**Product**
An electric six-rotor unmanned aircraft that lifts cameras, sensors and cargo for police, fire and rescue crews. Crews now wait for a helicopter, or fly small drones that carry only a camera.

**Goals**
- Payload 10 kg, with half an hour of hover under that load.
- Supply 44.4 V nominal, to suit our dealers' chargers. Loaded hover draws 3,400 W.
- Full thrust at least 1.8 times the loaded weight.
- If one drive stops, enough lift to land with the payload aboard.
- Set up by gloved hands, without tools.
- No start while a battery, or anything that carries a rotor, is unsecured.
- Dealers repair crash damage by swapping sections from stock.

**Limits**
- At most 26 kg with batteries, without payload.
- At most 2.6 m across the turning rotors.
- Packed for a patrol car, no piece longer than 1.1 m.
- Under the belly, a payload space 250 mm wide and 300 mm high, open to front and rear.

**Duty and surroundings**
- Flies in steady rain.
- Touches down at 1 m/s on firm ground with full payload.

**Must fit**
- Camera gimbals with four M4 screws on an 80 mm circle.
- Cargo modules that clamp on two 10 mm round bars, 160 mm between centres.

**Volume and cost**
- 200 a year, sold through specialist dealers.
- Factory cost of the airframe, without drives, batteries and electronics: under €4,000.

**Shop**
We assemble, wire and paint in house. Regular suppliers cover composites, rubber, machining, castings, circuit boards, sheet metal, plastics, extrusions, printing, springs and motors.

**Design reasoning**

**Thirty-three kilograms, and one dead drive**

The nominal mass with batteries is 20.4 kg. Moulded shells will probably bring it nearer 23.4 kg, so I size everything for 33.4 kg at take-off: 33.4 × 9.81 = 328 N, or 55 N a rotor in hover.

A stopped rotor must be balanced by idling the one opposite, so four have to carry the aircraft. At 109 N each they give 436 N, enough to descend. All six give 654 N, twice the weight.

At the 2.6 m limit, six 837 mm propellers would fit with the same gaps and save about 10 % of hover power. But torque for a given lift grows with diameter, and the longer branches would flex a third more. I take 756 mm propellers on a 1,600 mm motor circle: 2,356 mm overall, with 44 mm between discs.

**Three forked arms or six straight ones**

Six straight arms would each bring 109 N × 0.488 m = 53 N·m to the fuselage, through six plugs and six latches. Three Y-shaped arms halve the joints that a gloved crew has to make. The price is a harder-worked plug: 2 × 109 N × 0.381 m = 83 N·m of bending, and 109 N × 0.4 m = 44 N·m of twist if one rotor of a pair stops.

The plug is a 60 × 45 mm rectangular aluminium spigot, 57 mm deep in its socket with 0.05 mm of play a side. Its shape carries both moments; at the milled end bending makes about 19 MPa. A sprung hook only keeps it from sliding out. A sealed connector mates at the spigot's end, and coding pins admit each arm to its own socket only.

**A frame that runs round the batteries**

The batteries weigh about 9 kg and belong in the middle, exactly where the arms' forces want to cross. So two 1.5 mm rings of 7075 run round a battery well and clamp the three sockets between them. With their mid-planes 52.5 mm apart, a side arm's moment at the well, 2 × 109 N × 0.572 m = 125 N·m, becomes 2.4 kN of push and pull. Webs join the rings, and a 2.5 mm bulkhead between two packs ties the side arms together.

Two bulkheads run down to the belly, where the skids bolt on, and a truss under each side wall braces them fore and aft. Rings, webs, bulkheads and trusses are flat laser-cut sheet with tabs, slots and epoxy. They need no dedicated tools at 200 a year.

**Why three packs**

Six drives at 40 A peak draw 240 A. With two packs, losing one would put all of that on the other, beyond its 120 A manager. With three, the remaining two carry 120 A each: the managers' limit, and 20 A above their contacts' rating. So the flight controller caps the six drives at 180 A together when a pack drops out: 90 A a pack leaves room for uneven sharing, and still lifts at least 654 × 180 / 240 = 490 N. Each pack holds 44.4 V × 14 Ah = 622 Wh, and off-centre keyways let it in one way only. Steel leaf catches snap under the deck's rim.

Each catch and each latch has a switch, and no motor starts until all eleven are closed. The skids' two count as well, since a loose skid could fall on someone.

**Turning 756 mm propellers without gears**

Hover takes 1.8 N·m at 2,550 rpm and full thrust 3.7 N·m at 3,600 rpm. The direct-drive motor gives 2.2 N·m continuously and 3.8 N·m at peak, so there is no gearbox to wear. The peak margin is only 3 %. On four rotors each must lift 82 N, about 2.7 N·m, which is above the continuous rating: land at once.

The shaft runs in two sealed 15 × 28 × 7 bearings, and its bore is blind so that rain cannot run through it. Each blade folds on a steel bush.

**Stiff enough between two vibrations**

A branch is only 35 mm wide at the pod, so a moulded shell alone is too soft in twist. A bought carbon torque tube, 30 mm in diameter, is bonded into each branch and carries the pod.

I estimate that the pods rock at 125 Hz or more, against 120 Hz for two blades at 3,600 rpm. The arm's bending modes lie at 19 to 34 Hz, just under the slowest hover: 35 Hz at 23 kg, though only 33 Hz at 20 kg. Both margins are thin, and every spool-up crosses the bending modes. At 20 kg it hovers among them, which could crack an arm. That need is missed: the arms must be retuned until a shaken one shows hover and full power clear of every mode.

**Landing without blocking the payload**

Cross-braced legs would close the space under the belly. Two plug-in arches, one a side, leave it open from front to rear.

I estimate 7.2 g in a 1 m/s touchdown, which asks for about 14 mm of spring (v²/a). Each skid then takes 1.17 kN, 166 mm outboard of its plug: 194 N·m. A hollow 6063 tongue would see about 140 MPa at its milled mouth, against a yield near 170 MPa, and √2 × 140 = 198 MPa in a landing on one skid, with half the spring. Inside its 30 mm sleeve the shear peaks near 1.5 × 194 / 0.03 = 9.7 kN; hollow side walls alone would see 130 MPa from that and yield at about 100. So the flat tongue is solid, for 0.4 kg a pair. It bends at 6 × 194,000 / (89.9 × 12.9²) = 78 MPa on two skids and √2 × 78 = 110 MPa on one, and its shear is only 1.5 × 9,700 / (89.9 × 12.9) = 13 MPa. The shoe that holds it is cut from one 7075 extrusion without a weld, and sees about 260 MPa, or √2 × 260 = 368 MPa on one skid. Across the extrusion it yields not far above 400, so a drop on one skid must test it with the solid tongue.

**Moulded, not laminated**

Carbon laminate would save perhaps 3 kg, but its hand labour returns with every aircraft, and the airframe has to stay under €4,000. At 600 of each arm half, 400 of each skid half and 1,200 blades of each hand a year, moulding tools are the better bet. The hull, at 200 a year, is the hardest tool to justify.

Arms and skids are PA6-GF30, the hull is painted ABS, and the blades are PPS-GF40. Each shell is split so that it draws straight from its tool, with 0.7° of draft on its ends; only the air slots in the lower hull's flanks need slides. Walls run from 1.85 to 2.55 mm, as thin as the melt will fill. Arm and skid halves meet in a lapped, bonded seam.

The pods are die-cast in A380, with the seal bore machined afterwards. Mast, fairings and belly box are printed, which spares their tools. The motors' bases, bells and shafts are turned. Stators, magnet rings, controllers, cells, radio, cameras, antennas and connectors are bought.

**Keeping rain off the electronics**

A foam gasket on each pack wipes the deck's rim and the next pack. What gets past lands on a closed 0.8 mm floor that roofs the power board and radio, and leaves by three standpipes through the belly. Battery leads hang in drip loops. Each pod's cover has an O-ring squeezed 17 %.

**Wiring inside the structure**

Only the leads of the two skid switches run outside, for some 50 mm, up to a sealed hole in each flank. Pairs of 10 AWG join packs, power board and arm sockets. From each arm plug, 14 AWG pairs go through the carbon tubes to a controller in each pod. An arm draws 80 A at peak through 100 A contacts.

**Building and mending it**

The frame is bonded and wired on the bench, then lowered into the lower hull. Shoes and gimbal mount bolt up from below, and the deck follows. Arms, skids and packs are built separately and plugged in afterwards, which is also how a dealer replaces them. For service, with arms and packs out, the deck lifts off after twelve screws and one plug, and a pod's cover after four screws.

**Check against the brief**

- Payload of 10 kg: met on lift. Two bars share 100 N, about 20 MPa in each; the touchdown makes that 7.2 × 20 = 144 MPa, and 6061-T6 yields at about 240.
- Half an hour of loaded hover: missed with a safe reserve. It takes 1,700 of 1,865 Wh; with 15 % kept back it is only 28 minutes. Does the buyer accept that, or want 16 Ah cells, which add 1.1 kg and 170 W? They reach 30 only if the hover draw proves right, and a stack a seventh larger must still be fitted into its case.
- 44.4 V: met. 3,400 W: to be tested, since it asks 80 % of ideal rotor efficiency from moulded blades.
- Thrust of 1.8 times the weight: 2.0 by calculation, to be confirmed on a stand.
- Landing after a drive stops: lift is 1.33 times the weight by calculation. Heading control will suffer and must be tested. Four rotors cannot steer it apart from roll and pitch, so the flight controller lets it go and lands turning.
- Mass under 26 kg: met at the nominal 20.4 kg and at the likelier 23.4 kg, to be weighed.
- Span: met, 2,356 mm.
- Packed length: met. An arm with its blades folded inward is about 910 mm, the fuselage 755 mm, and 1,100 mm is allowed.
- Set-up without tools: met by layout; gloves to be tried.
- Start only when secured: met for arms, skids and batteries.
- Sections swapped by dealers: met for arms, skids and packs; a damaged hull means stripping the fuselage, so dealers stock that whole too.
- Payload space: met. The shoes end 342 mm above the ground, where 300 is asked, and the belly box starts 142 mm from the centre line, where 125 is.
- Gimbal and bar interfaces: met, with four M4 threads on an 80 mm circle, and 10 mm bars 160 mm between centres.
- Rain: to be tested.
- Touchdown at 1 m/s: to be tested. Landing on one skid first is the worst case: the tongue then sees 110 of its 170 MPa, but the shoe 368 of little more than 400.
- €4,000: not costed. Suppliers' prices, a share of the tools and our own hours must be added up before release.

**Grounded until arms and skids hold**

The model that follows has neither retuned arms nor larger cells. For the arms it has to be worked out how stiff shells and torque tubes must be to keep every bending mode well clear of the rotors, from 33 Hz in an empty hover to 60 Hz at full power, and the pods' rocking further above 120 Hz. The arms hold up the release, and so do the drop on one skid, the trial of a turning landing and the costing. The choice of cells stays open too, until the buyer has answered on hover time.

design.py (build123d, millimetres) builds the pieces and their assembly, and ends with product, the parts list, where each made piece names the folder of its shop programs. Its other words: bodies: what moves as one, the first standing still; joins: how the copies of a body hold; joints: a tree, each at 0 in the pose drawn; stops: copies that meet at the end of a range; springs: their two ends; cables: drawn only; order: each copy with the way it comes from, and how far; show: about six seconds of the product at work; limbs: a latch, tab or flap that bends as part of its piece; carries: the load of its use; yearly: how many are made in a year; spec: the ratings, loads, sizes and flows of such a product; drives: what moves each axis; tools: tool points with their payload; balances: it walks, flies, swims or balances. Part 1 of 5:

FILE: design.py
"""Heavy-lift security hexacopter: three plug-in Y-arms, six direct-drive rotors, three batteries, two arched skids."""
import math
from functools import cache

from build123d import *


ON = (Align.CENTER, Align.CENTER, Align.MIN)
UNDER = (Align.CENTER, Align.CENTER, Align.MAX)
SIDES = (1, -1)
UP, DOWN = 1, -1
CLEAR = {2.5: 2.9, 3: 3.4, 3.5: 3.9, 4: 4.5, 5: 5.5}  # clearance holes
PILOT = 2.4  # for 2.9 tapping screws
COUNTERSINK, RIVET_HOLE = 6.8, 3.3  # for M3 and for 3.2 mm rivets

# Standard parts: head diameter and height; a washer's diameter, bore and thickness
SEALING_WASHER, HANDLE_WASHER = (7, 3.2, 0.5), (9, 3.2, 0.8)  # nylon M3, ISO 7093 M3
CAP_HEAD = (5.5, 3)  # ISO 4762 M3
PAN_HEADS = {2.9: (5.5, 2.4), 3.5: (6.6, 2.9)}  # tapping screws
BUTTON_HEADS = {2.5: (4.7, 1.4), 3: (5.7, 1.65), 4: (7.6, 2.2), 5: (9.5, 2.75), 6: (10.5, 3.3)}  # ISO 7380

# Layout
MOTOR_CIRCLE = 1600
ARM_ANGLES = (-60, 180, 60)  # right, rear, left
SKID_ANGLES = (-90, 90)
BRANCH_ANGLE = 60
BRANCH_LENGTH = FORK_U = MOTOR_CIRCLE / 2 * math.tan(math.radians(30))
BRANCH_Z = 561
BLADE_LINE = 54

# Moulded shells
WALL, DECK_WALL, ARM_WALL, SKID_WALLS = 1.85, 1.95, 2, {UP: 2.55, DOWN: 2.4}  # as thin as the melt's way allows
SEAT_WALL, SKID_SEAT = 2, 2.7  # of the hull and of a skid, where screws, latches and catches bear
PRINT_WALL, FAIRING_WALL = 1.2, 1  # the first for mast and belly box
RIB = 1.2  # at its tip
DRAFT, BOND = 0.7, 0.1  # degrees; the gap of a glued joint
OVERRUN = 5  # skins run this far past their parting before they are trimmed
LAP = 3  # the lip of one half in the rebate of the other
# Screw towers tie the halves together from below: the tower's and the well's diameter, the seat under the head; the boss, its pilot hole and that hole's depth
TOWER, TOWER_BOSS, TOWER_DRAFT = (10.2, 7.4, 2.5), (7.4, 2.7, 11.5), 0.55
STANDPIPE = (11.5, 8.5, 105)  # leads rain out through the underside of a shell: diameter and bore at its top, greatest length

# Fuselage
CHINE_Z = 528
HULL_PARTING = ((-500, CHINE_Z), (226, CHINE_Z), (500, 482))
HULL_TAIL, HULL_NOSE = -228, 409
BELLY_Z, RIM_Z = 395, 604
SEAM_U = 312
# x, half width, then inset and height of the flank line and of the deck edge, crown height, corner ease
DECK_ROWS = (
    (-236, 98, 12, 584, 26, 595, 596, 12),
    (-214, 123, 12, 587, 20, 597, 598, 12),
    (-185, 130, 11, 588, 19, 598, 599, 12),
    (150, 130, 11, 587, 19, 598, 599, 12),
    (200, 130, 8, 576, 21, 597, 600, 16),
    (226, 128, 6, 564, 27, 595, 601, 20),
    (262, 119, 5, 550, 33, 585, 595, 22),
    (302, 104, 4, 536, 35, 572, 582, 22),
    (342, 83, 3.5, 524, 33, 555, 564, 20),
    (376, 58, 3, 514, 25, 535, 541, 16),
    (398, 34, 2, 507, 15, 517, 521, 10),
    (412, 13, 1, 501, 6, 503, 505, 6))
DECK_CREASE = 0.3  # the deck edge is this much crisper than the other corners
# x, half width, then inset and height of the crease and of the bilge, keel height, corner ease
HULL_ROWS = (
    (-236, 98, 2, 490, 10, 416, 414, 14),
    (-214, 123, 2, 490, 9, 405, 404, 14),
    (-185, 130, 2, 490, 9, 399, 398, 12),
    (90, 130, 2, 495, 9, 399, 398, 12),
    (170, 130, 2, 497, 26, 400, 398, 14),
    (226, 128, 2, 499, 42, 402, 398, 14),
    (262, 119, 2, 499, 44, 409, 402, 14),
    (302, 104, 2, 497, 42, 423, 415, 14),
    (342, 83, 1.5, 495, 36, 442, 434, 14),
    (376, 58, 1, 493, 25, 463, 456, 12),
    (398, 34, 1, 492, 14, 480, 476, 10),
    (412, 13, 1, 492, 5, 489, 488, 6))
# Shoulders: distance from the centre, half width toward the nose, half width toward the tail
SIDE_SHOULDER = ((90, 100, 84), (135, 108, 80), (185, 108, 77), (215, 99, 76), (243, 84, 75), (275, 77, 74.5), (318, 74, 74))
TAIL_SHOULDER = ((205, 104, 104), (232, 95, 95), (258, 83, 83), (285, 77, 77), (318, 74, 74))
ROOT_HALF = 74
ROOT_TOP = (3, 541, 17, 590, 593, 12)  # inset and height of two corners, crown, ease
ROOT_BOTTOM = (1.5, 520, 12, 513, 512, 8)
SHOULDER_PAD = (250, 590, 66, 7)  # a tilted disc that rises out of each side shoulder: distance from the centre, height, diameter, degrees
NOSE_PAD = (325, 572, 22, 12, 25)  # x, z, length, width, degrees
NOSE_LIP, NOSE_TOWER, SHOULDER_TOWER = (240, 392, WALL + 0.7, WALL + 1.7), (360, 32, 526), (290, 53, 573)  # the lip's ends, and its faces from the skin; x, y and top of the towers
RIM = (428, 216, 8)  # length, width, corner radius
OPENING = (411, 198, 2)
CHEEK = ((520, -206, -8, 152), (549, -200, -17, 147), (586, -195, -23, 124), (592, -191, -28, 112))  # z, rear, front, half width
# Side sponsons: z, then x and y of the tail tip and of the front outer corner, and x of the heel
SPONSON = (
    (537, -312, 169, -7, 198, -205),
    (519, -308, 167, -8, 197, -204),
    (510, -291, 165, -10, 193, -201),
    (493, -182, 169, -13, 185, -176),
    (408, -164, 133, -18, 138, -158),
    (400, -146, 126, -24, 130, -142))
SPONSON_INNER = 96
FAIRING_EDGE, FAIRING_RIDGE = (544, 531.5), (558, 542)  # heights at tail and front
FAIRING_SLOPE, FAIRING_GAP = 26, 0.6  # width of the sloping top; the seam round it
FAIRING_TAG = (-148, 164, 32, 22)  # x, y, length, width
KEEL = (-110, 100, 117)  # flat pad under the belly: rear, front, half width
DRAIN_X, DRAIN_D, END_DRAINS, END_DRAIN_D, DOME_DRAIN_D = 39, 9, (-175, 222), 6, 5
DOME_X, DOME_D, DOME_Z = 130, 140, 353
VENT_X, VENT_PITCH, VENT_COUNT, VENT_SIZE, VENT_Z = 188, 21, 4, (13, 20), 481
CHIN = (350, 402, 21, 459)  # rear, front, half width, underside
EYE_Z, EYE_D = 474, 12
PANEL = (-225, -150, 404, 122, 3)  # service panel: rear, front, foot, half width there, lean
PORT_X, PORT_Z, PORT_PITCH, PORT_D, BEZEL_T = -204, 432, 17, 10, 2

# Arms
BAND, BAND_GAP, BAND_WALL, BAND_NOTCH_Z = 10, 1.5, 1.3, 25.5  # the gap keeps the band off the hull
ROOT_U = SEAM_U + BAND
ARM_PARTING = ((200, CHINE_Z), (ROOT_U + 8, CHINE_Z), (460, BRANCH_Z), (900, BRANCH_Z))
# From the root round the crotch to the pod: inner edge u, v, outer edge u, v, then the upper section, its lean, and the lower section
ARM_ROWS = (
    (316, ROOT_HALF, 316, -ROOT_HALF, *ROOT_TOP, 0, *ROOT_BOTTOM),
    (365, 66, 372, -66, 3, 548, 17, 588, 591, 12, 0, 0.6, 527, 12, 519, 518, 8),
    (408, 60, 440, -64, 3, 557, 18, 586, 589, 14, 0, 0.6, 535, 13, 526, 525, 9),
    (441, 64, 505, -52, 3, 565, 20, 583, 586, 15, 0.3, 0.6, 544, 13, 532, 530, 10),
    (464, 84, 533, -8, 2.5, 566, 18, 579.5, 582, 15, 0.6, 0.6, 548, 12, 536, 534, 10),
    (487, 111, 538, 52, 2, 567, 15, 579.5, 581, 14, 0.45, 0.6, 549, 11, 538, 536, 10),
    (516, 153, 560, 115, 1, 568, 12, 579, 580, 14, 0.2, 0.6, 550, 11, 540, 539, 12),
    (558, 208, 595, 185, 0.6, 568, 11, 579, 579.5, 14, 0, 0.6, 552.5, 11, 541.5, 541, 14),
    (601, 277.5, 633, 259, 0.4, 568, 10.5, 578.7, 579, 14, 0, 0.4, 553.5, 10.5, 542.5, 542, 14),
    (643, 349, 673.5, 331.5, 0.3, 568, 10, 578.3, 578.6, 14, 0, 0.3, 554, 10, 543.7, 543.4, 14))
# A torque tube is bonded into each branch and carries the pod. With it the pods rock at 125 Hz or more, above blade pass at full power (120 Hz),
# while the arm bends at 19 to 34 Hz: just below hover at 23 kg (35 Hz), but not at 20 kg (33 Hz), so shells and tubes must still be retuned. Diameter, bore and length; its saddles' distances from the motor and their thickness
SPAR, SPAR_SADDLES, SADDLE_T = (30, 28.4, 320), (362, 345, 270, 180), 1.6
COLLAR_END, COLLAR_R, COLLAR_BORE, COLLAR_DEPTH, COLLAR_WAY = 75, 19.8, SPAR[0] + 2 * BOND, 26, 28
COLLAR_SCREW, COLLAR_BOSS, COLLAR_HOLE = 62, 20.2, 4.1  # the screw's tip clocks the pod within 0.2 degrees
ARM_TOWERS = [(346, side * 46, 573) for side in SIDES]  # beside the spigot, where its moment pries at the seam
ARM_LAP = (340, 630, 52)  # from, to, and where it starts beside the crotch
POCKET = (326, 462, 33, 20, 7)  # in the stem's top: from, to, half widths of the floor there, flare of its walls
POCKET_DRAIN_U = 392
# Flat panel on the crotch: height, front and half width; the upper half, then the lower
CROTCH = {UP: ((BRANCH_Z - 2, 539.5, 38), (574, 538, 37), (579.5, 532, 34)), DOWN: ((BRANCH_Z + 2, 539.5, 38), (542, 537.5, 36), (536.5, 531, 33))}
STUB_U, STUB_PAD_D, STUB_PAD_Z, WHIP_PAD_Z = 506, 40, 585, 530
STUB_TOP, WHIP_TIP = 642, 334
SMA_D, SMA_HOLE = 6.35, 6.5  # SMA bulkhead thread, 1/4-36
GROUND_PLANE = (38, 2)
STUB_D, STUB_FOOT, WHIP_D, WHIP_FOOT, WHIP_SLEEVE = 22, (26, 20), 3.5, (9, 11), (5, 50)
SMA_THREAD, SMA_NUT, SMA_TAIL = 11, (8, 2), 8

# Arm plug: the milled end of an extruded spigot in a broached socket
PLUG_Z, PLUG_W, PLUG_H, PLUG_R, PLUG_PLAY = 549, 60, 45, 5, 0.05
DIE_STOCK = 0.3  # on an extruded face that is machined to fit
SPIGOT_IN, SPIGOT_OUT, SPIGOT_WALL, SPIGOT_LAND = 60, 62, 1.7, (8, 6)
SPIGOT_W, SPIGOT_H = (size - 2 * PLUG_PLAY + 2 * DIE_STOCK for size in (PLUG_W, PLUG_H))
SPIGOT_TOP, SPIGOT_BOTTOM = PLUG_Z + SPIGOT_H / 2, PLUG_Z - SPIGOT_H / 2
SPIGOT_SCREWS, SPIGOT_BED = (24, 40), 21  # half width of the lower shell's glued bed
SOCKET_MOUTH, SOCKET_LENGTH, SOCKET_W, SOCKET_H, SOCKET_LUG = SEAM_U - 2.8, 75, 64, 51, (9, 7)
SOCKET_SCREWS = [(-u, side * 36.5) for u in (14, 68) for side in SIDES]
SOCKET_WAIST, DECK_SCREW = (-61, -21), (36.5, 22)  # where the lugs are milled away; y and z of the deck's screws
SOCKET_WINDOW = (-36, 30, 44)  # in top and bottom: middle, length, width
SOCKET_LATCH = (SEAM_U - SOCKET_MOUTH, SPIGOT_H / 2 + ARM_WALL)  # where the latch stands
LEAD_IN = 0.6
CONNECTOR = 13  # depth of each half
CONNECTOR_U = SEAM_U - SPIGOT_IN
RECEPTACLE, FLOAT_HOLE, FLOAT_SCREW = (57, 44), 7, (4, 5, 7)  # it floats on two grommets; shoulder diameter and length, and thread length, of ISO 7379
CODING_PLACES, CODING_PIN, CODING_PRESS = ((-20, 10), (20, 10), (20, -10)), (4, 12, 2.5, 8), 0.05  # one place for each arm; the pin's body and nose
FACE_SEAL, FACE_SEAL_SEAT = (53, 33, 4, 6), 3.6  # outside, width and free height; the depth of its groove in the receptacle
STOP_PIN, STOP_X, STOP_PROUD, STOP_NOTCH = (4, 8), -6, 3, 5  # a dowel under the spigot meets the end of a notch in the socket: the arm is home, metal on metal

# Latch of arms and skids: x from the seam, z from the floor of its pocket
HOOK_W, HOOK_PIVOT, HOOK_SWING = 18, (25, 5.5), 8
HOOK_UNDERCUT, HOOK_PLAY, HOOK_BITE, HOOK_THROAT = 15, 0.9, -2.2, 4.5  # degrees; to the window's edge, so that the barb drops 0.7 before the stop; heights of the barb's tip and root
HOOK_RAMP = (28, 7.2, 1)  # degrees, length, and the flat at the barb's tip
HOOK_HEEL, HOOK_TAIL = (8, 11.5), 46
HOOK_BACK = ((46, 11.5), (43.5, 14), (28, 14), (23, 17), (7, 17), (-1, 8.5), (-11, 8.5))
HOOK_CORNER, HOOK_EYE = 3, (14, 10.2, 19, 7)  # radius of the hollow corners; x, z, length and height of a slot through the hump
HOOK_WINDOW = (-15, -7, 23, 2)  # from, to, width, corner radius
HOOK_SLOT = HOOK_W + 3
BRACKET = (11, 54.5, 23, 12, 2)  # from, to, width, height, wall
BRACKET_SCREWS, KEY_HOLE_D = (15.5, 50), 7
PIN_D, PIN_LENGTH, PIN_PRESS = 3, 24, 0.03
SPRING_X, SPRING_D, SPRING_WIRE, SPRING_FITTED, SPRING_FREE, SPRING_SEAT = 39, 8, 0.9, 10, 14, 1.2
# A magnet in a hook's nose closes a switch on the arm's socket or the skid's sleeve once the barb is down
HOOK_MAGNET, HOOK_MAGNET_AT, LATCH_SWITCH, LATCH_SWITCH_V = (3, 2), (-11, 4), (14, 8, 8), -16
SWITCH_PEG, SWITCH_PEG_X = (2, 1.5), 4  # two pegs locate each switch
SKID_LEAD = (420, 3)  # height and diameter of the hole in each flank for the lead of a skid's switch

# Skids, in their own frame: x down the slope of the crown, y along the aircraft, z out of the crown's face
SKID_ROOT, SKID_SLOPE = (160, 383), 42
SKID_PARTING = ((-100, -21), (110, -21), (184, -34), (224, -47), (258, -70), (294, -104), (420, -243.5))
# Outer edge x, y, inner edge x, y, outer face z, inner face z, bevel of the inner half
SKID_ROWS = (
    (-30, -14, 69, -14, 0, -34.5, 10),
    (-30, 22, 69, 16, 0, -34.5, 10),
    (-20, 58, 70, 41, 0, -34.5, 10),
    (16, 86, 76, 56, 0, -34, 11),
    (76, 125, 93, 74, -2.5, -32.5, 10),
    (120, 160, 121, 105, -10, -35, 8),
    (154, 193, 154, 140, -16, -39.5, 5),
    (189, 220, 189, 177, -23.5, -47, 2.5),
    (220, 240, 220, 207, -34, -59, 2.5),
    (248, 250, 248, 226, -49, -77, 2.5),
    (280, 253, 280, 233, -77, -105, 2.5),
    (320, 252, 320, 233, -120, -146, 2.5),
    (366, 251.5, 366, 233.5, -171, -196, 2.5))
SKID_FOOT, SKID_LAP = 356, (10, 335, 74)  # from, to, and where it starts beside the crown
SKID_POCKET = (56, 18, -15.3, 4)  # length, half width and height of the floor, flare of its walls
TONGUE_W, TONGUE_H, TONGUE_IN, TONGUE_OUT = 90.5, 13.5, 30, 55  # as extruded; solid, to bear a landing on one skid
TONGUE_Z = SKID_POCKET[2] - SKID_SEAT - TONGUE_H / 2
SLEEVE_W, SLEEVE_H, SLEEVE_BORE, SLEEVE_SEAT = 100, 19, (90, 13, 4.5), TONGUE_IN + 0.5
SHOE_SPAN, SHOE_LENGTH, SHOE_T, SHOE_BEND, SHOE_DEPTH = (68, 130), 160, 2, 3, 53
SHOE_BOLTS, SHOE_NOTCH = (78, 108), (90, 100, 8)  # in the plate, over the sleeve: from, width, corner radius
# The sleeve runs back into two ribs, each with an ear for two bolts
SHOE_EARS, SHOE_RIB, SHOE_FORK = (140, 6, 3), (70, 6.5, 28, 20), (112, 86, 12)  # width over both, thickness, root radius; x and depth of the toe, knee behind the mouth, its radius; end, width, corner radius
RAIL_D, RAIL_Y, RAIL_Z, RAIL_TAP, RAIL_LENGTH = 10, 80, 353, 12, SHOE_LENGTH - 2 * SHOE_T
ROD_D, ROD_WALL, ROD_Z, ROD_LENGTH = 14, 1, 9, 448
FOOT_X, FOOT_Y, FOOT_SOCKET, FOOT_Z = 242.5, 309.1, (19.2, 17.3), 16.5
ELBOW_TOP, ELBOW_END, ELBOW_W, ELBOW_LIP = 42, 202, 22, (4, 0.8)  # length and height of the lip round the leg

# Pods and motors: z from the branch's axis, x toward the collar
POD_PROFILE = ((47.3, -22), (47.4, -13), (47.8, -12.4), (48, 0), (47.8, 10.6), (47.2, 11.2), (47, 23), (45.2, 25), (45, 30), (42.5, 33), (42.3, 37))
POD_ROOM = ((45.75, -22), (45.35, 21), (43.3, 24), (43.2, 29), (40, 35))
POD_FOOT, POD_TOP, POD_DECK = POD_PROFILE[0][1], POD_PROFILE[-1][1], POD_ROOM[-1][1]
COVER_FLOOR, COVER_FLANGE, COVER_SPIGOT, COVER_BORE, COVER_SCREW_R = 1, 2.5, 5, 78, 42
COVER_SCALLOP = (38, 10, 66)  # widens the recess between the screws: radius, width, degrees
O_RING, O_GROOVE = (89, 1.5), (89.5, 2)  # bore and cord, squeezed 17 % and greased; root diameter and width
SEAL_BORE, SEAL_PLAY, SEAL_LEAD, PRY_NOTCH = 92, 0.2, (0.4, 0.7), 1.2  # the bore is machined H9; width and length of its lead-in
POD_STRIPS, POD_NECK_RIBS = 38, (0, 20, 60, 100, 140)  # degrees from the lens; degrees each way from the collar
ESC, ESC_SCREW = (56, 36, 15), 22
LENS, LENS_WALL, LENS_Z, LENS_SEAT, LENS_FRAME = (32, 27, 7.7), 1.5, -5.5, 46.8, 50
POD_FINS = (19, 23, 27)  # above the lens's middle
LIGHT_BOARD, LIGHT_SCREW, LIGHT_WIRE = (26, 21, 1), 9.5, (6, 7)
PHASE_HOLE = (-32.5, 11)  # x, diameter
BEARING = (15, 28, 7)  # 6902-2RS with C3 clearance
BASE_PILOT, BASE_FLANGE, BASE_HUB, BASE_THROAT, BASE_SCREW_R = 33, 50, 36, 26, 21
BASE_FLANGE_TOP, BASE_SHOULDER = 42, 37.6
LOWER_BEARING_Z, UPPER_BEARING_Z, WAVE_GAP = 27, 52.5, 0.6
SPACER_BORE, SPACER_LENGTH = BEARING[0] + 0.2, UPPER_BEARING_Z - LOWER_BEARING_Z - BEARING[2]
STATOR_D, STATOR_Z, STATOR_H, STATOR_SLOTS, MAGNETS = 75, 44, 14, 36, 42
BELL_D, BELL_BORE, BELL_SKIRT, BELL_WEB, BELL_TOP, BELL_BOSS, BELL_EDGE = 85, 82.6, 37.8, 66, 68, (32, 70), 1.5
BELL_GROOVE = (38.5, 2, 0.7)  # in its top: radius, width, depth
BELL_WINDOWS, BELL_WINDOW = 6, (24, 36, 44)  # inner and outer radius, degrees
WINDING, MAGNET_BORE, MAGNET_H = (52, 70, 3.5), 76, 16  # inner and outer diameter, overhang
RETAINER = (18, 6.4, 1.6)  # ISO 7093
MAGNET_TOP = STATOR_Z + STATOR_H + 1
SHAFT_FLANGE, SHAFT_SHOULDER, SHAFT_PILOT, SHAFT_TOP, SHAFT_TAP, SHAFT_BORE_END = (30, 5), 18, 10, 73, 14, 70
HUB_SCREW_R, HUB_BORE = 11, (6, 4)  # counterbore and its depth
PIVOT_R, HUB_W, HUB_T, STRAP_W, STRAP_T = 33, 20, 7, 16, 3
BUSH_D, BUSH_PLAY, BUSH_BORE, THRUST_WASHER, ROOT_T = 8, 0.1, 5.1, (16, 0.5), 6
HUB_TOP = BELL_BOSS[1] + HUB_T
HINGE_RING, HINGE_GAP = (8, 2), 1.6  # an O-ring under each root, squeezed 20 %, gives the hinge its friction
BLADE_Z = HUB_TOP + HINGE_GAP + THRUST_WASHER[1] + ROOT_T / 2
BUSH_H = HINGE_GAP + ROOT_T + 2 * THRUST_WASHER[1]
# Blades, from the pivot: x, leading edge y and z, trailing edge y and z, thickness, thickness of the edges. The root's rectangular section flows into the airfoil
BLADE_ROOT, BLADE_EDGE, BLADE_CAMBER = 9, 0.8, 0.07
BLADE_ROWS = (
    (BLADE_ROOT, HUB_W / 2, 0, -HUB_W / 2, 0, ROOT_T, ROOT_T),
    (16, HUB_W / 2, 0, -HUB_W / 2, 0, ROOT_T, ROOT_T),
    (28, 12, 0.4, -12, -0.9, ROOT_T, 4.4),
    (47, 19, 5.5, -20, -4.5, 5.2, 1.2),
    (77, 28, 10.5, -28, -7, 4.4, BLADE_EDGE),
    (117, 31, 12, -30, -5, 3.9, BLADE_EDGE),
    (167, 31, 12, -27, -1.5, 3.4, BLADE_EDGE),
    (217, 31, 11.5, -22, 1.5, 3, BLADE_EDGE),
    (267, 28, 10.5, -16, 3.5, 2.4, BLADE_EDGE),
    (312, 19, 9.5, -9, 5.5, 1.9, BLADE_EDGE),
    (335, 8, 8.3, -5.5, 6.5, 1.5, BLADE_EDGE),
    (345, 0, 7.5, -4.5, 7, 1.1, BLADE_EDGE))

# Batteries: z from the underside of the case
BATTERY_PITCH, BATTERY_Z = 137, 499
BATTERY_X = (-BATTERY_PITCH, 0, BATTERY_PITCH)
CASE, CASE_H, CASE_WALL, CASE_R, CASE_DRAFT = (133, 192), 103.6, 1.5, 6, 1
GASKET_T, GASKET_GAP, GASKET_WIPE, GASKET_NOTCH = 2, 1.4, 0.6, (20, 97.5)  # free and squeezed; how far its lip presses on the rim; width and y of the notch for a catch
CAP_Z = CASE_H + GASKET_GAP
CAP_SCREW, CAP_SEAT, CAP_NOTCH_R, CAP_COLLAR = (62, 91.5), 2.5, 3.2, 5  # a screw in a notch at each corner; a collar under it limits the gasket's squeeze
CASE_POST = (4.2, 12.5, 10.5)  # the corner that takes that screw: its reach from the axis, its height, and the pilot hole's depth
CAP_ROWS = ((0, 66.5, 96), (2, 66.3, 95.8), (27, 41, 81), (36, 29, 52))  # z above the gasket, half length, half width
CAP_RIBS, CAP_RIB_PITCH, CAP_RIB = 8, 17, (12, 1.3)
CAP_CHANNEL, CAP_GUARD = (11.5, 4, 60), (19, 68)  # room for a catch's pad: half width, z at the wall, y at the top; outer x and inner y of the guards beside it
CAP_PANEL = (25, 23, 42, 88)  # inner x, then height, x and y of its top
CAP_SPINE, CAP_TROUGH = (16, 3), (13, 56, 7)  # under the strap; the finger troughs beside it
CAP_TOP = CAP_ROWS[-1][0] + CAP_SPINE[1]
HANDLE, HANDLE_SCREW, GAUGE = (24, 134, 1.5), 44, (12, 24, 3)
HANDLE_POST, HANDLE_SLIDE = (6, 1.8), 15  # the strap bows 31 mm
CASE_CHAMFER, KEYWAY = 3, (44, 17, 4, 82)  # x, width at the foot, depth and height; off centre, so that a pack goes in one way only
STACK, STACK_Y, STACK_RIB, CELLS = (114, 154, 88), -6, (44, 30, 0.4), 12  # place, height and play of the ribs at its ends
CELL_PAD, PACK_VENT, PACK_VENT_AT = (STACK[1], 85, 8), (12, 0.5, 6), (-53, 79)  # the membrane's diameter and thickness, and the hole under it
BMS = (70, 90, 8)
CONTACT_Y, CONTACT, CONTACT_SCREW, CONTACT_BLADE, CONTACT_DEPTH, CONTACT_GAP = 80, (40, 14), 29, (30, 6, 14), 12, 1.2
PACK_SOCKET_H, PACK_SOCKET_LUG, PACK_SOCKET_PLAY, PACK_SOCKET_LEAD = 17, (27, 9, 3), 1, 2  # x, underside and thickness of its lugs
PACK_FOOT, PACK_FEET = (10, 3.5), [(x * 55, y * 66) for x in SIDES for y in SIDES]  # a pack stands on four rubber feet on the well's floor
CATCH_T, CATCH_W, CATCH_EARS, CATCH_BEND = 0.7, 18, 30, 3
CATCH_FOOT, CATCH_ROOT, CATCH_RIVETS = 44, 66, [(x, 52) for x in (-8, 8)]
CATCH_PLAY = 1  # between the ears and the rim's underside
CATCH_SWITCH, CATCH_SWITCH_Y, CATCH_SWITCH_FOOT = (12, 5, 19), 102.5, (7.5, 4, 4.8)  # it sees a leaf that has sprung out; y of its face; depth and height of its foot, and the pegs' place
CATCH_LEAN, CATCH_KNEE, CATCH_PAD, CATCH_PRESS = 9, 49, (-38, 27), 7  # degrees, length, (degrees, length), degrees

# Centre frame
FRAME_T, TIE_T, PLATE_T, FLOOR_T = 1.5, 2.5, 1, 0.8  # what carries the arms; the front bulkhead, which ties the side arms; the well's walls; its floor
TAB, TAB_PLAY, TAB_ROOT, HAUNCH = 16, 0.15, 3, (68, 44)  # the root is a radius; how far the haunches in the well's corners run along each wall
WELL_X, WELL_Y, RING_BAR, GUIDE_PLAY = 204, 103.5, 11, 0.4
FLOOR_Z, FLOOR_END, PAD_T = BATTERY_Z - PACK_FOOT[1], WELL_X + 6, 5
WELL_DRAINS, DRAIN_SEAL, DRAIN_GAP = [(x, 95) for x in (-170, -33, 170)], (14, 8, 3), 2  # one under each pack; a foam washer, and the gap that it fills
PLATE_Z = (PLUG_Z - SOCKET_H / 2 - FRAME_T, PLUG_Z + SOCKET_H / 2)
WELL_TOP = PLATE_Z[1] + FRAME_T
LONG_TABS, END_TABS = [x + k * 44 for x in BATTERY_X for k in (-1, 1)], (-48, 48)
LOBE_END, LOBE_HALF, LOBE_NOTCH = SOCKET_MOUTH - 6, 42.5, (262, 54)  # of a centre plate, under a socket; where the notch in it starts, and its width
SIDE_LOBE = ((80, 60), (175, LOBE_HALF), (LOBE_END, LOBE_HALF))  # distance from the centre, half width
# The left edge of a centre plate's ring, from the tail; it is wide aft, where it carries the rear arm round the well
RING_EDGE = ((-LOBE_END, LOBE_HALF), (-275, 44), (-224, 80.5), (-222, 98), (-196, 116), (-170, 123), (-100, 118), (20, 118), (140, 110), (204, 110), (213, 100))
WEB_V, WEB_END = 31, SOCKET_MOUTH - SOCKET_LENGTH
WEB_WINDOW, WALL_WINDOW = 33, 36
WEB_TABS = {WEB_V: (128, 175, 220), -WEB_V: (162, 220), 0: (221,)}  # aft and fore web of a side arm, and the tail's webs
BULKHEAD_X, EAR_END, EAR_TAB, EAR_TABS = BATTERY_PITCH / 2, 153, 9, (114, 130, 146)
GROMMET_D, GROMMET_LIP, TAIL_WINDOW = 22, 1.5, (222, 18, 50)  # the window's distance from the centre, length and width
TRIM, FLOOR_TRIM = 1, 60  # rubber edge trim: its thickness, and its length on the floor
LEAD_HOLE, SIGNAL_HOLE = (86, 121), (172, 546)  # x and y in the centre plate; distance and height in a fore web
BLOCK, BLOCK_SPAN, BLOCK_SCREWS, BLOCK_SCREW_Z, LIMITER_D = 12, (44, 114), (50, 93), 7, 9
BULKHEAD_FACE = BULKHEAD_X - TIE_T / 2  # the inner face of both
BLOCK_X, BLOCK_Z = BULKHEAD_FACE - BLOCK / 2, BELLY_Z + SEAT_WALL
BULKHEAD_WINDOW = ((42, 419), (76, 489))  # half width and height at its foot and top
# A truss under each longeron braces the bulkheads fore and aft, and its top bar is the floor's ledge
TRUSS_BAR, TRUSS_END, TRUSS_POST, TRUSS_STRUT, TRUSS_TAB_Z = 14, 190, (59, 78), (150, 9), (427, 455)  # the strut's reach and width
TRUSS_Y, TRUSS_RIVET_Z = WELL_Y - PLATE_T, FLOOR_Z - FLOOR_T - TRUSS_BAR / 2
GUSSET_Y, GUSSET_END, GUSSET_TABS, GUSSET_KEY = 31, 288, (226, 274), (209, 4)  # beside the flight controller; x and length of the tab in the centre plate
TRAY = (48, 292, 36)  # half width at the root, end, half width there
POWER_BOARD, POWER_Y, POWER_HOLES, SPACER_H = (112, 150, 2), -15, [(x * 49, y) for x in SIDES for y in (55, -68)], 40
POWER_SCREWS = [(x, POWER_Y + y) for x, y in POWER_HOLES]
# Pairs of 10 AWG leads are soldered through the board from below: x and y of a pair's middle, and the way from minus to plus; three packs, then three arms
POWER_PAIRS = ((-44, 36, 90), (0, 53, 0), (44, 36, -90), (29, -66, 180), (-44, -5, 90), (29, 66, 0))
POLE_PITCH, POLE_HOLE, CONTACT_POLE, DRIP_Z = 14, 4.4, 5.5, 432  # the leads sag to this height, so that water drips off them
# Soldered tails: flight controller, radio, gimbal, beacon
POWER_TAILS = ((51, 14), (51, -2), (51, -40), (-47, -36))
POWER_Z = FLOOR_Z - FLOOR_T - SPACER_H - POWER_BOARD[2]
PILOT_X, PILOT_SQUARE, PILOT_BOX, PILOT_LUG, STANDOFF_H = 258, 45, (36, 54, 22), 2, 12  # it is mounted hard: its inertial units are isolated inside
RADIO_X, RADIO, RADIO_SCREWS = 150, (64, 90, 20), [(x * 26, y * 39) for x in SIDES for y in SIDES]
FAN, FAN_SCREW = (40, 10), 16
GIMBAL_PLATE, GIMBAL_TAP_R, GIMBAL_SOCKET, GIMBAL_WINDOW = (92, 4), 40, 16, (30, 18)  # the windows' circle radius and diameter
GIMBAL_SCREWS, GIMBAL_COUNTERSINK = [(x * 16, y * 31) for x in SIDES for y in SIDES], 9.2
# Two hangers carry the gimbal's plate on the front bulkhead and the floor
HANGER_T, HANGER_Y, HANGER_TAB_X, HANGER_FOOT, HANGER_FLANGE = 1.2, 40, 98, (106, 154, 25), (398.5, 418, 56)  # from, to, and y of the free edge
CLINCH = (7.9, 2, 5.4, 0.9)  # self-clinching nut M4: body and shank

# Mast: z, rear, front, half width, corner radius
MAST_Z = 598
MAST_ROWS = ((MAST_Z, -297, -226, 25, 12), (701, -303, -263, 16, 8), (704, -322, -257, 25, 16), (712, -345, -234, 43, 27), (716, -346, -233, 44, 28))
CAP_TOP_ROWS = (MAST_ROWS[-1], (728, -334, -245, 33, 20), (733, -316, -263, 19, 11))
CAP_RIDGE_ROWS = ((720, -343, -236, 7, 3), (729, -334.5, -244.5, 6, 3), (734, -317, -262, 5, 3))
MAST_SOLE, MAST_RIBS, MAST_RIB_Z = 3, (-292, -273), 580  # its thickness; ribs under the deck
MAST_X, MAST_SCREWS, MAST_CABLE_X, MAST_CAP_SCREW = -290, (-283, -240), -261, 31
GNSS, GNSS_Z = (46, 40, 9), 708
MAST_PLUG, MAST_PLUG_AT = (12, 24, 11), (-245, 9)  # in the mast's leads, on the upper centre plate
CAMERA_Z, CAMERA_D, CAMERA_X = 660, 24, (-254, -227)
BEACON_Z, BEACON_D, BEACON_X = 688, 13, (-259, -249)

# Belly box: x outward from the centre line, under the right skid's crown
BOX_W, BOX_NECK, BOX_SPAN, BOX_Z, BOX_SCREW = 76, 30, (142, 178), (291, 316), (80, 22)
BOX_FLANGE, BOX_DUCT = 3.5, 12  # the radar's plug passes the duct's collar
RADAR, RADAR_SCREW_Z = (31.6, 71.8, 20), 7


# ---------------------------------------------------------------- Modelling aids

def slope(angle):
    return math.tan(math.radians(angle))


def polar(radius, angle):
    return radius * math.cos(math.radians(angle)), radius * math.sin(math.radians(angle))


def ring_of(radius, count=4, start=45):
    return [polar(radius, start + k * 360 / count) for k in range(count)]


def blend(rows, count):
    """Rows at even steps, on curves that pass through the given ones and never overshoot them."""
    steps = [max(abs(v - u) for u, v in zip(a, b)) for a, b in zip(rows, rows[1:])]
    rates = [[(v - u) / h for u, v in zip(a, b)] for a, b, h in zip(rows, rows[1:], steps)]
    slopes = [rates[0], *([2 * p * q / (p + q) if p * q > 0 else 0 for p, q in zip(a, b)] for a, b in zip(rates, rates[1:])), rates[-1]]
    out = []
    for i in range(count):
        s, k = i * sum(steps) / (count - 1), 0
        while k < len(steps) - 1 and s > steps[k]:
            s, k = s - steps[k], k + 1
        t, h = s / steps[k], steps[k]
        out.append([(1 + 2 * t) * (1 - t) ** 2 * a + t * (1 - t) ** 2 * h * p + t * t * (3 - 2 * t) * b + t * t * (t - 1) * h * q
                    for a, b, p, q in zip(rows[k], rows[k + 1], slopes[k], slopes[k + 1])])
    return out


def height(line, x):
    """The height of a parting line at x."""
    (x0, z0), (x1, z1) = next(pair for pair in zip(line, line[1:]) if x <= pair[1][0])
    return z0 + (z1 - z0) * (x - x0) / (x1 - x0)


def arch(row, parting, side, overrun):
    """The seven corners of a half section, from one edge of the parting over the crown to the other."""
    px, py, qx, qy, inset_1, z_1, inset_2, z_2, crown, _, lean = row
    flanks = []
    for edge, other, share in ((Vector(px, py), Vector(qx, qy), 1 + lean), (Vector(qx, qy), Vector(px, py), 1 - lean)):
        inward = (other - edge).normalized() * share
        rim = edge + Vector(0, 0, height(parting, edge.X))
        rise = max(side * (z_1 - rim.Z), 3)
        first = rim + inward * inset_1 + Vector(0, 0, side * rise)
        flanks.append([rim + (rim - first) * (overrun / rise), first, edge + inward * inset_2 + Vector(0, 0, z_2)])
    middle = (flanks[0][2] + flanks[1][2]) / 2
    return [*flanks[0], Vector(middle.X, middle.Y, crown), *flanks[1][::-1]]


def inset(corners, before, after, wall):
    """A section moved inward so that the wall is even, however steeply the skin tapers."""
    normal = (corners[3] - corners[0]).cross(corners[-1] - corners[0]).normalized()
    moves = []
    for j, (a, b) in enumerate(zip(corners, corners[1:])):
        inward = normal.cross(a - b).normalized()
        facing = (b - a).cross(after[j] + after[j + 1] - before[j] - before[j + 1]).normalized()
        moves.append((inward, wall / max(abs(facing.dot(inward)), 0.4)))
    out = []
    for corner, (m, d), (n, e) in zip(corners, [moves[0], *moves], [*moves, moves[-1]]):
        way = (m + n).normalized()
        out.append(corner - way * ((d + e) / 2 / way.dot(m)))
    return out


def eased(corners, eases):
    """A face under one smooth curve that follows the corners and rounds each over its ease."""
    poles = [corners[0]]
    for before, corner, after, ease in zip(corners, corners[1:], corners[2:], eases):
        back, on = ((p - corner) * min(ease / (p - corner).length, 0.42) for p in (before, after))
        poles += [corner + back, corner + back * 0.45, corner + on * 0.45, corner + on]
    poles.append(corners[-1])
    spans = len(poles) - 3
    curve = Edge.make_bspline(poles, [0, 0, 0, *range(spans + 1), spans, spans, spans], 3)
    return Face(Wire([curve, Edge.make_line(poles[-1], poles[0])]))


def skin(rows, parting, side, wall, count, overrun=OVERRUN, crease=1):
    """The half of a flowing body that lies on one side of its parting; with wall, the room inside it."""
    rows = blend(rows, count)
    arches = [arch(row, parting, side, overrun) for row in rows]
    if wall:
        arches = [inset(corners, arches[max(k - 1, 0)], arches[min(k + 1, count - 1)], wall) for k, corners in enumerate(arches)]
    with BuildPart() as body:
        loft([eased(corners, [row[9] * k for k in (1, crease, 1, crease, 1)]) for corners, row in zip(arches, rows)], clean=False)
    return body.part


def beyond(parting, side):
    """All that lies on the far side of a parting."""
    floor = parting[0][1] - 500 * side
    with BuildPart() as block:
        with BuildSketch(Plane.XZ):
            Polygon(*[*parting, (parting[-1][0], floor), (parting[0][0], floor)][::-side], align=None)
        extrude(amount=600, both=True)
    return block.part


def end_plane(at, heading, side, draft=DRAFT):
    """The drafted plane that ends a half shell at a point; its normal points back into the shell, along heading."""
    way = Vector(1, 0, 0).rotate(Axis.Z, heading) - Vector(0, 0, side * slope(draft))
    return Plane(origin=at, z_dir=way)


def slab(z, x0, x1, y0, y1, radius):
    """A level rectangle with round corners, to loft through."""
    with BuildSketch(Plane.XY.offset(z)) as outline:
        with Locations(((x0 + x1) / 2, (y0 + y1) / 2)):
            RectangleRounded(x1 - x0, y1 - y0, radius) if radius else Rectangle(x1 - x0, y1 - y0)
    return outline.sketch.face()


def patch(corners, radius):
    """A flat polygon in space with round corners, to loft through."""
    outline = Face(Wire.make_polygon(corners))
    return outline.fillet_2d(radius, outline.vertices()) if radius else outline


def tapered(faces):
    """A body with straight flanks from face to face."""
    with BuildPart() as body:
        loft(faces, ruled=True)
    return body.part


def frustum(x0, x1, y0, y1, z0, z1, flare, radius=0):
    """A block whose outline at z0 is given, and which is wider by flare on every side at z1."""
    return tapered([slab(z0, x0, x1, y0, y1, radius), slab(z1, x0 - flare, x1 + flare, y0 - flare, y1 + flare, radius and radius + flare)])


def turned(outline):
    """A body of revolution about z, from its (radius, z) outline."""
    with BuildPart() as body:
        with BuildSketch(Plane.XZ):
            with BuildLine():
                Polyline(*outline, close=True)
            make_face()
        revolve()
    return body.part


def peg(at, way, diameter, length, flare=0):
    """A round pin, or the hole for one, from a point along a direction."""
    outline = [(0, 0), (diameter / 2, 0), (diameter / 2 + flare, length), (0, length)]
    return turned(outline).moved(Plane(origin=at, z_dir=way).location)


def seam_strip(rows, parting, edge, section, over=0):
    """A strip along the first or second edge of a skin's rows. Its section is given inward from the skin and up from the parting; over lengthens it."""
    here, across = ([Vector(*row[k:k + 2]) for row in rows] for k in (2 * edge, 2 - 2 * edge))
    sections = []
    for k, at in enumerate(here):
        along = (here[min(k + 1, len(here) - 1)] - here[max(k - 1, 0)]).normalized()
        inward = (across[k] - at - along * along.dot(across[k] - at)).normalized()
        at += along * over * ((k == len(here) - 1) - (k == 0))
        sections.append([at + inward * n + Vector(0, 0, height(parting, (at + inward * n).X) + z) for n, z in section])
    rails = [Edge.make_spline(list(points), parameters=list(range(len(points)))) for points in zip(*sections)]
    flanks = [Face.make_surface_from_curves(a, b) for a, b in zip(rails, rails[1:] + rails[:1])]
    return Solid(Shell([*flanks, patch(sections[0], 0), patch(sections[-1], 0)]))


def lap_joint(runs, parting, wall, side):
    """The lips under an upper half, or the rebates in a lower one, on both sides of the middle; glue fills the gap between them."""
    middle = wall / 2
    lip = ((middle + BOND / 2, 1), (middle + BOND / 2 + 0.1, -LAP), (wall - 0.15, -LAP), (wall - 0.15, 1))
    rebate = ((middle - BOND / 2 - 0.15, 6), (middle - BOND / 2 + 0.1, -LAP - 0.3), (wall + 1.5, -LAP - 0.3), (wall + 1.7, 6))
    strips = [seam_strip(rows, parting, edge, *((lip, 0) if side == UP else (rebate, 0.25))) for edge, rows in enumerate(runs)]
    return [*strips, *(strip.mirror(Plane.XZ) for strip in strips)]


def tower(x, y, top, foot, diameter):
    return peg((x, y, top), (0, 0, -1), diameter, top - foot, (top - foot) * slope(TOWER_DRAFT))


def tower_room(towers, side):
    """What the towers of a lower half, or the bosses of an upper one, take from the room inside it."""
    across, pilot, deep = TOWER_BOSS
    if side == DOWN:
        return [tower(x, y, top, top - 90, TOWER[0] + 0.4) for x, y, top in towers]
    boss = turned([(pilot / 2 + 0.05, 0), (across / 2, 0), (across / 2 + 0.3, 30), (0, 30), (0, deep), (pilot / 2 - 0.07, deep)])
    return [boss.moved(Pos(*at)) for at in towers]


def tower_tops(towers, parting):
    """What stands of them above the parting."""
    return [tower(x, y, top, height(parting, x) - 3, TOWER[0]) for x, y, top in towers]


def tower_wells(towers):
    _, well, seat = TOWER
    outline = [(0, 0), (CLEAR[3.5] / 2, 0), (CLEAR[3.5] / 2, -seat), (well / 2, -seat), (well / 2 + 85 * slope(TOWER_DRAFT), -85), (0, -85)]
    return [turned(outline).moved(Pos(*at)) for at in towers]


def standpipe(x, y, top, diameter):
    return tower(x, y, top, top - STANDPIPE[2], diameter)


def half_shell(outer, room, openings, parting, side, lugs):
    """A moulded half: its outer body cut at the parting, less the room inside and the openings; its lugs reach over the parting."""
    with BuildPart() as shell:
        add(outer)
        add(beyond(parting, side), mode=Mode.SUBTRACT, clean=False)
        add(room, mode=Mode.SUBTRACT, clean=False)
        if lugs:
            add(lugs, clean=False)
        if openings:
            add(openings, mode=Mode.SUBTRACT, clean=False)
    return shell.part


# ---------------------------------------------------------------- Fuselage

def thickened(wall, seat=SEAT_WALL):
    return seat if wall > 0 else wall


def shoulder(table, side, wall):
    section = ROOT_TOP if side == UP else ROOT_BOTTOM
    rows = [(u, aft, u, -fore, *section, 0) for u, fore, aft in table]
    with BuildPart() as body:
        add(skin(rows, ((0, CHINE_Z), (400, CHINE_Z)), side, wall, 12, OVERRUN / 2))
        split(bisect_by=end_plane((SEAM_U - thickened(wall), 0, CHINE_Z), 180, side))
    return body.part


def hull_rows(side):
    return [(x, half, x, -half, *section, 0) for x, half, *section in (DECK_ROWS if side == UP else HULL_ROWS)]


def hull_skin(side, wall):
    return skin(hull_rows(side), HULL_PARTING, side, wall, 40, crease=DECK_CREASE if side == UP else 1)


def hull_towers():
    """Two in the nose, one in the front corner of each side shoulder, two in the tail."""
    (x, y, top), (u, v, level) = NOSE_TOWER, SHOULDER_TOWER
    corners = zip((*ARM_ANGLES, ARM_ANGLES[1]), (v, v, -v, -v))
    return [*((x, side * y, top) for side in SIDES), *(tuple(Vector(u, across, level).rotate(Axis.Z, angle)) for angle, across in corners)]


def nose_strips(section, over=0):
    strip = seam_strip([row for row in blend(hull_rows(UP), 40) if NOSE_LIP[0] < row[0] < NOSE_LIP[1]], HULL_PARTING, 0, section, over)
    return [strip, strip.mirror(Plane.XZ)]


def hull_lugs(side):
    """The deck's lip hangs inside the nose's seam and keeps driven rain from the avionics; the lower shell's towers reach up to the deck"""
    _, _, outer, inner = NOSE_LIP
    return nose_strips(((outer, 1), (outer, -LAP), (inner, -LAP), (inner, 1))) if side == UP else tower_tops(hull_towers(), HULL_PARTING)


def bare_hull(side, wall):
    """The hull with its three shoulders."""
    left = shoulder(SIDE_SHOULDER, side, wall).rotate(Axis.Z, ARM_ANGLES[2])
    tail = shoulder(TAIL_SHOULDER, side, wall).rotate(Axis.Z, ARM_ANGLES[1])
    with BuildPart() as body:
        add(hull_skin(side, wall))
        split(bisect_by=end_plane((HULL_TAIL + wall, 0, CHINE_Z), 0, side))
        split(bisect_by=end_plane((HULL_NOSE - wall, 0, height(HULL_PARTING, HULL_NOSE)), 180, side))
        add([left, left.mirror(Plane.XZ), tail], clean=False)
    return body.part


def cheeks(wall):
    return tapered([slab(z - wall * (z > PLUG_Z), rear + wall, front - wall, wall - half, half - wall, 12 - wall) for z, rear, front, half in CHEEK])


def spigot_notch(side, u0, u1, play):
    """The way for an arm's spigot through a half shell's end wall or rib"""
    z = SPIGOT_TOP + play if side == UP else SPIGOT_BOTTOM - play
    return frustum(u0, u1, -SPIGOT_W / 2 - play - 0.1, SPIGOT_W / 2 + play + 0.1, z, CHINE_Z - side * (4 if side == UP else 18), 0.55 if side == UP else 0.25)


def rib(u, half, z_root, z_tip, thick=RIB):
    return frustum(u - thick / 2, u + thick / 2, -half, half, z_tip, z_root, abs(z_root - z_tip) * slope(0.55))


@cache
def deck_form(wall):
    """The upper fuselage as a solid; with wall, the room inside it."""
    length, width, radius = RIM
    _, mast_rear, mast_front, mast_half, mast_r = MAST_ROWS[0]
    rim = [slab(z - thickened(wall), wall - length / 2 - flare, length / 2 + flare - wall, wall - width / 2 - flare, width / 2 + flare - wall, radius + flare - wall)
           for z, flare in ((RIM_Z - 12, 3), (RIM_Z - 2, 1.5), (RIM_Z, 0))]
    (pad_u, pad_z, pad_d, pad_tilt), (nose_x, nose_z, long, wide, nose_tilt) = SHOULDER_PAD, NOSE_PAD
    pad = peg((0, 0, -wall), (0, 0, -1), pad_d - wall, 5, 8).moved(Pos(pad_u, 0, pad_z) * Rot(0, -pad_tilt, 0))
    with BuildPart() as body:
        add(bare_hull(UP, wall))
        add(cheeks(wall), clean=False)
        add(tapered(rim), clean=False)
        add(frustum(mast_rear + wall, mast_front - wall, wall - mast_half, mast_half - wall, MAST_Z - thickened(wall), MAST_Z - 11, 1.5, mast_r - wall), clean=False)
        add([pad.rotate(Axis.Z, angle) for angle in ARM_ANGLES[::2]], clean=False)
        if not wall:
            add(frustum(-long / 2, long / 2, -wide / 2, wide / 2, 0, -3, 3, wide / 2 - 0.5).moved(Pos(nose_x, 0, nose_z) * Rot(0, nose_tilt, 0)), clean=False)
        else:
            add([rib(x, 2 * ROOT_HALF, RIM_Z, MAST_RIB_Z) for x in MAST_RIBS], mode=Mode.SUBTRACT, clean=False)
            # The wall grows toward the nose's lip
            ledge = nose_strips(((-2, -7), (NOSE_LIP[3] + 0.05, -7), (NOSE_LIP[3] + 0.35, 18), (-2, 18)), 1)
            add([*ledge, *tower_room(hull_towers(), UP)], mode=Mode.SUBTRACT, clean=False)
            hook_way = frustum(SEAM_U - 6, SEAM_U + 4, -HOOK_SLOT / 2, HOOK_SLOT / 2, SPIGOT_TOP + 16, SPIGOT_TOP - 5, 0.3)
            for notch in (spigot_notch(UP, SEAM_U - 8, SEAM_U + 5, 0.3), hook_way):
                add([notch.rotate(Axis.Z, angle) for angle in ARM_ANGLES], clean=False)
    return body.part

@cache
def deck_openings():
    length, width, radius = OPENING
    with BuildPart() as well:
        with BuildSketch(Plane.XY.offset(RIM_Z - 4)):
            RectangleRounded(length, width, radius)
            with Locations(*[(x, 0) for x in BATTERY_X]):
                RectangleRounded(CATCH_W + 2, 2 * WELL_Y - 0.6, 1)
        extrude(amount=5)
    holes = [*((x, CLEAR[3]) for x in MAST_SCREWS), (MAST_CABLE_X, 14)]
    return [well.part, *(peg((x, 0, MAST_Z - 4), (0, 0, 1), d, 8) for x, d in holes)]


def deck_screw_seats():
    """Point and direction of the screws that hold the deck to the sockets, behind the root bands"""
    y, z = DECK_SCREW
    u = SEAM_U - (PLUG_Z + z - CHINE_Z) * slope(DRAFT)
    return [(Vector(u, side * y, PLUG_Z + z).rotate(Axis.Z, angle), Vector(-1, 0, 0).rotate(Axis.Z, angle)) for angle in ARM_ANGLES for side in SIDES]


def make_upper_shell():
    drilled = [peg(at - way, way, CLEAR[3], SEAT_WALL + 2) for at, way in deck_screw_seats()]
    return half_shell(deck_form(0), deck_form(DECK_WALL), [*deck_openings(), *drilled], HULL_PARTING, UP, hull_lugs(UP))


def sponson_outline(row, wall, heights=None):
    """Tail tip, heel, front inner and front outer corner; heights tilts the outline from tail to front."""
    z, tip_x, tip_y, front_x, front_y, heel_x = row
    sharpness = min(1 + (heel_x - tip_x) / 50, 3)
    plan = ((tip_x + sharpness * wall, tip_y - 0.9 * wall), (heel_x + wall, SPONSON_INNER + wall), (front_x - wall, SPONSON_INNER + wall), (front_x - wall, front_y - 1.1 * wall))
    line = ((SPONSON[0][1], heights[0]), (0, heights[1])) if heights else ((SPONSON[0][1], z), (0, z))
    return [(x, y, height(line, x)) for x, y in plan]


def port_plane():
    """The face of the service panel on the right flank, at the middle of its two fittings."""
    _, _, foot, half, lean = PANEL
    return Plane(origin=(PORT_X, -half - (PORT_Z - foot) * slope(lean), PORT_Z), x_dir=(1, 0, 0), z_dir=(0, -1, -slope(lean)))


def well_pipes(diameter):
    """They reach up to the drains of the battery well, so that what gets in there passes no electronics"""
    return [standpipe(x, y, FLOOR_Z - FLOOR_T - DRAIN_GAP, diameter) for x, y in WELL_DRAINS]


@cache
def hull_form(wall):
    """The lower fuselage as a solid."""
    keel_rear, keel_front, keel_half = KEEL
    chin_rear, chin_front, chin_half, chin_z = CHIN
    panel_rear, panel_front, panel_z, panel_half, panel_lean = PANEL
    sponson = tapered([patch(sponson_outline((row[0] + wall * (k > 1), *row[1:]), wall), 6 - wall) for k, row in enumerate(SPONSON)])
    panel = [slab(z, panel_rear + wall - (z - panel_z) * slope(DRAFT), panel_front + (z - panel_z) * slope(DRAFT), wall - half, half - wall, 7 - wall)
             for z, half in ((panel_z - 3 + wall, panel_half - 4), (panel_z + wall / 2, panel_half), (CHINE_Z + 3, panel_half + (CHINE_Z + 3 - panel_z) * slope(panel_lean)))]
    with BuildPart() as body:
        add(bare_hull(DOWN, wall))
        add([sponson, sponson.mirror(Plane.XZ)], clean=False)
        add(frustum(keel_rear + wall, keel_front - wall, wall - keel_half, keel_half - wall, BELLY_Z + thickened(wall), BELLY_Z + 12, 1, 10 - wall), clean=False)
        with BuildSketch(Plane.XZ.shift_origin((DOME_X, 0, 0))) as dome:
            Polygon((0, DOME_Z + thickened(wall)), (DOME_D / 2 - wall, DOME_Z + thickened(wall)), (DOME_D / 2 + 12 - wall, BELLY_Z + 14), (0, BELLY_Z + 14), align=None)
            fillet(dome.vertices().sort_by(Axis.X)[-2], 16 - wall)
        revolve(axis=Axis((DOME_X, 0, 0), (0, 0, 1)), clean=False)
        add(frustum(chin_rear + 4 + wall, chin_front - 4 - wall, wall + 4 - chin_half, chin_half - 4 - wall, chin_z + wall, chin_z + 29, 4, 5 - wall), clean=False)
        add(tapered(panel), clean=False)
        if wall:
            pin_way = frustum(SEAM_U - 7, SEAM_U + 4, -STOP_NOTCH / 2 - 1, STOP_NOTCH / 2 + 1, SPIGOT_BOTTOM - STOP_PROUD - 1, CHINE_Z, 0.2)
            for notch in (spigot_notch(DOWN, SEAM_U - 8, SEAM_U + 5, 0.3), pin_way):
                add([notch.rotate(Axis.Z, angle) for angle in ARM_ANGLES], clean=False)
            add([*tower_room(hull_towers(), DOWN), *well_pipes(STANDPIPE[0])], mode=Mode.SUBTRACT, clean=False)
    return body.part


@cache
def hull_openings():
    """Air slots in both flanks, and the holes in the belly"""
    width, high = VENT_SIZE
    slots = [frustum(-width / 2, width / 2, -high / 2, high / 2, 0, 45, 0.8, 2).moved(Plane(origin=(VENT_X + k * VENT_PITCH, side * 104, VENT_Z), x_dir=(1, 0, 0), z_dir=(0, side, 0)).location)
             for k in range(VENT_COUNT) for side in SIDES]
    belly = [*((x * BLOCK_X, y * bolt, LIMITER_D + 0.2) for x in SIDES for y in SIDES for bolt in SHOE_BOLTS),
             (0, -BOX_SCREW[0], BOX_DUCT), *((side * BOX_SCREW[1], -BOX_SCREW[0], CLEAR[3.5]) for side in SIDES)]
    dome = [*((x, y, LIMITER_D + 0.2) for x, y in GIMBAL_SCREWS), (0, 0, GIMBAL_SOCKET + 16), (GIMBAL_WINDOW[0], 0, DOME_DRAIN_D)]
    holes = [*(peg((x, y, BELLY_Z - 1), (0, 0, 1), d, 4.5) for x, y, d in belly), *(peg((DOME_X + x, y, DOME_Z - 1), (0, 0, 1), d, 4.5) for x, y, d in dome)]
    keel_z = min(row[6] for row in HULL_ROWS)
    drains = [peg((x, 0, keel_z + 5), (0, 0, -1), END_DRAIN_D, 7, 0.1) for x in END_DRAINS]
    return [*slots, *holes, *drains, *well_pipes(STANDPIPE[1]), *tower_wells(hull_towers())]


def hull_drillings():
    ports = [port_plane().from_local_coords((0, side * PORT_PITCH / 2, 0)) for side in SIDES]
    return [((DRAIN_X, 0, BELLY_Z), (0, 0, 1), DRAIN_D, 4), ((CHIN[1], 0, EYE_Z), (-1, 0, 0), EYE_D + 0.2, 9), *(((0, side * 124, SKID_LEAD[0]), (0, -side, 0), SKID_LEAD[1], 8) for side in SIDES), *((tuple(at), tuple(-port_plane().z_dir), PORT_D + 0.2, 8) for at in ports)]


def make_lower_shell():
    drilled = [peg(Vector(at) - Vector(way), way, d, depth) for at, way, d, depth in hull_drillings()]
    return half_shell(hull_form(0), hull_form(WALL), [*hull_openings(), *drilled], HULL_PARTING, DOWN, hull_lugs(DOWN))


def fairing_form(wall):
    row = [(a + b) / 2 for a, b in zip(*SPONSON[:2])]
    _, tip_x, tip_y, front_x, front_y, heel_x = row
    edge = (0, tip_x + 1.5, tip_y - 0.5, front_x - 1, front_y - 1, heel_x)
    ridge = (0, tip_x + 2 * FAIRING_SLOPE, tip_y - FAIRING_SLOPE, front_x - 10, front_y - FAIRING_SLOPE - 6, heel_x + 2)
    outlines = [sponson_outline((CHINE_Z - wall, *row[1:]), wall), sponson_outline(edge, wall, [z - wall for z in FAIRING_EDGE]), sponson_outline(ridge, wall, [z - wall for z in FAIRING_RIDGE])]
    return tapered([patch(outline, 6 - wall) for outline in outlines])


def beside_deck(body, wall):
    """What is left of a body beside the deck: it lies on the flat of the left cheek, and clears the curved faces."""
    gap = FAIRING_GAP + wall
    with BuildPart() as rest:
        add(body)
        for form in (hull_skin(UP, -gap), cheeks(-gap).moved(Pos(0, BOND - FAIRING_GAP, 0)), shoulder(SIDE_SHOULDER, UP, -gap).rotate(Axis.Z, ARM_ANGLES[2])):
            add(form, mode=Mode.SUBTRACT, clean=False)
    return rest.part


@cache
def make_left_fairing():
    x, y, length, width = FAIRING_TAG
    with BuildPart() as fairing:
        add(fairing_form(0))
        with BuildPart():
            add(fairing_form(0).moved(Location((0, 0, 1.2))))
            add(frustum(x - length / 2, x + length / 2, y - width / 2, y + width / 2, CHINE_Z + 5, RIM_Z, 0, 3), mode=Mode.INTERSECT)
        add(beside_deck(fairing_form(FAIRING_WALL), FAIRING_WALL), mode=Mode.SUBTRACT, clean=False)
        add(beside_deck(fairing.part, 0), mode=Mode.REPLACE, clean=False)
        split(bisect_by=Plane.XY.offset(CHINE_Z + FAIRING_GAP))
    return fairing.part


def make_right_fairing():
    with BuildPart() as fairing:
        add(make_left_fairing())
        mirror(about=Plane.XZ, mode=Mode.REPLACE)
    return fairing.part


# ---------------------------------------------------------------- Y-arm

def branch_plane(side):
    """On a branch's axis at the motor, with z pointing back along the branch."""
    u, v = polar(BRANCH_LENGTH, side * BRANCH_ANGLE)
    return Plane(origin=(FORK_U + u, v, BRANCH_Z), x_dir=(0, 0, 1), z_dir=(-u, -v, 0))


def stem_pocket(wall):
    start, end, near, far, flare = POCKET
    floor = SPIGOT_TOP + ARM_WALL
    outline = lambda z, grow: patch([(start - grow / 8 - wall, -near - grow - wall, z), (end + grow + wall, -far - grow - wall, z), (end + grow + wall, far + grow + wall, z), (start - grow / 8 - wall, near + grow + wall, z)], 4 + wall)
    return tapered([outline(floor - wall, 0), outline(floor + 24, flare * 1.3)])


def crotch_panel(side, wall):
    outlines = []
    for (z, front, half), sink in zip(CROTCH[side], (0, 0.4, 1)):
        corners = ((front - 12, half + 12 - 1.4 * wall), (front - wall, half - 0.4 * wall))
        outlines.append(patch([(u, k * v, z - side * wall * sink) for k in SIDES for u, v in corners[::k]], 0))
    return tapered(outlines)


def arm_rows(side):
    return [(*row[:4], *(row[4:11] if side == UP else (*row[11:], 0))) for row in ARM_ROWS]


def arm_lap(side):
    (start, end, crotch), rows = ARM_LAP, blend(arm_rows(DOWN), 30)
    rows = [row for row in rows if start < row[0] < end]
    return lap_joint((rows, [row for row in rows if row[3] > crotch]), ARM_PARTING, ARM_WALL, side)


def pocket_pipe(diameter):
    """It is glued under a hole in the latch's pocket, and drains it through the arm"""
    return standpipe(POCKET_DRAIN_U, 0, SPIGOT_TOP - BOND, diameter)
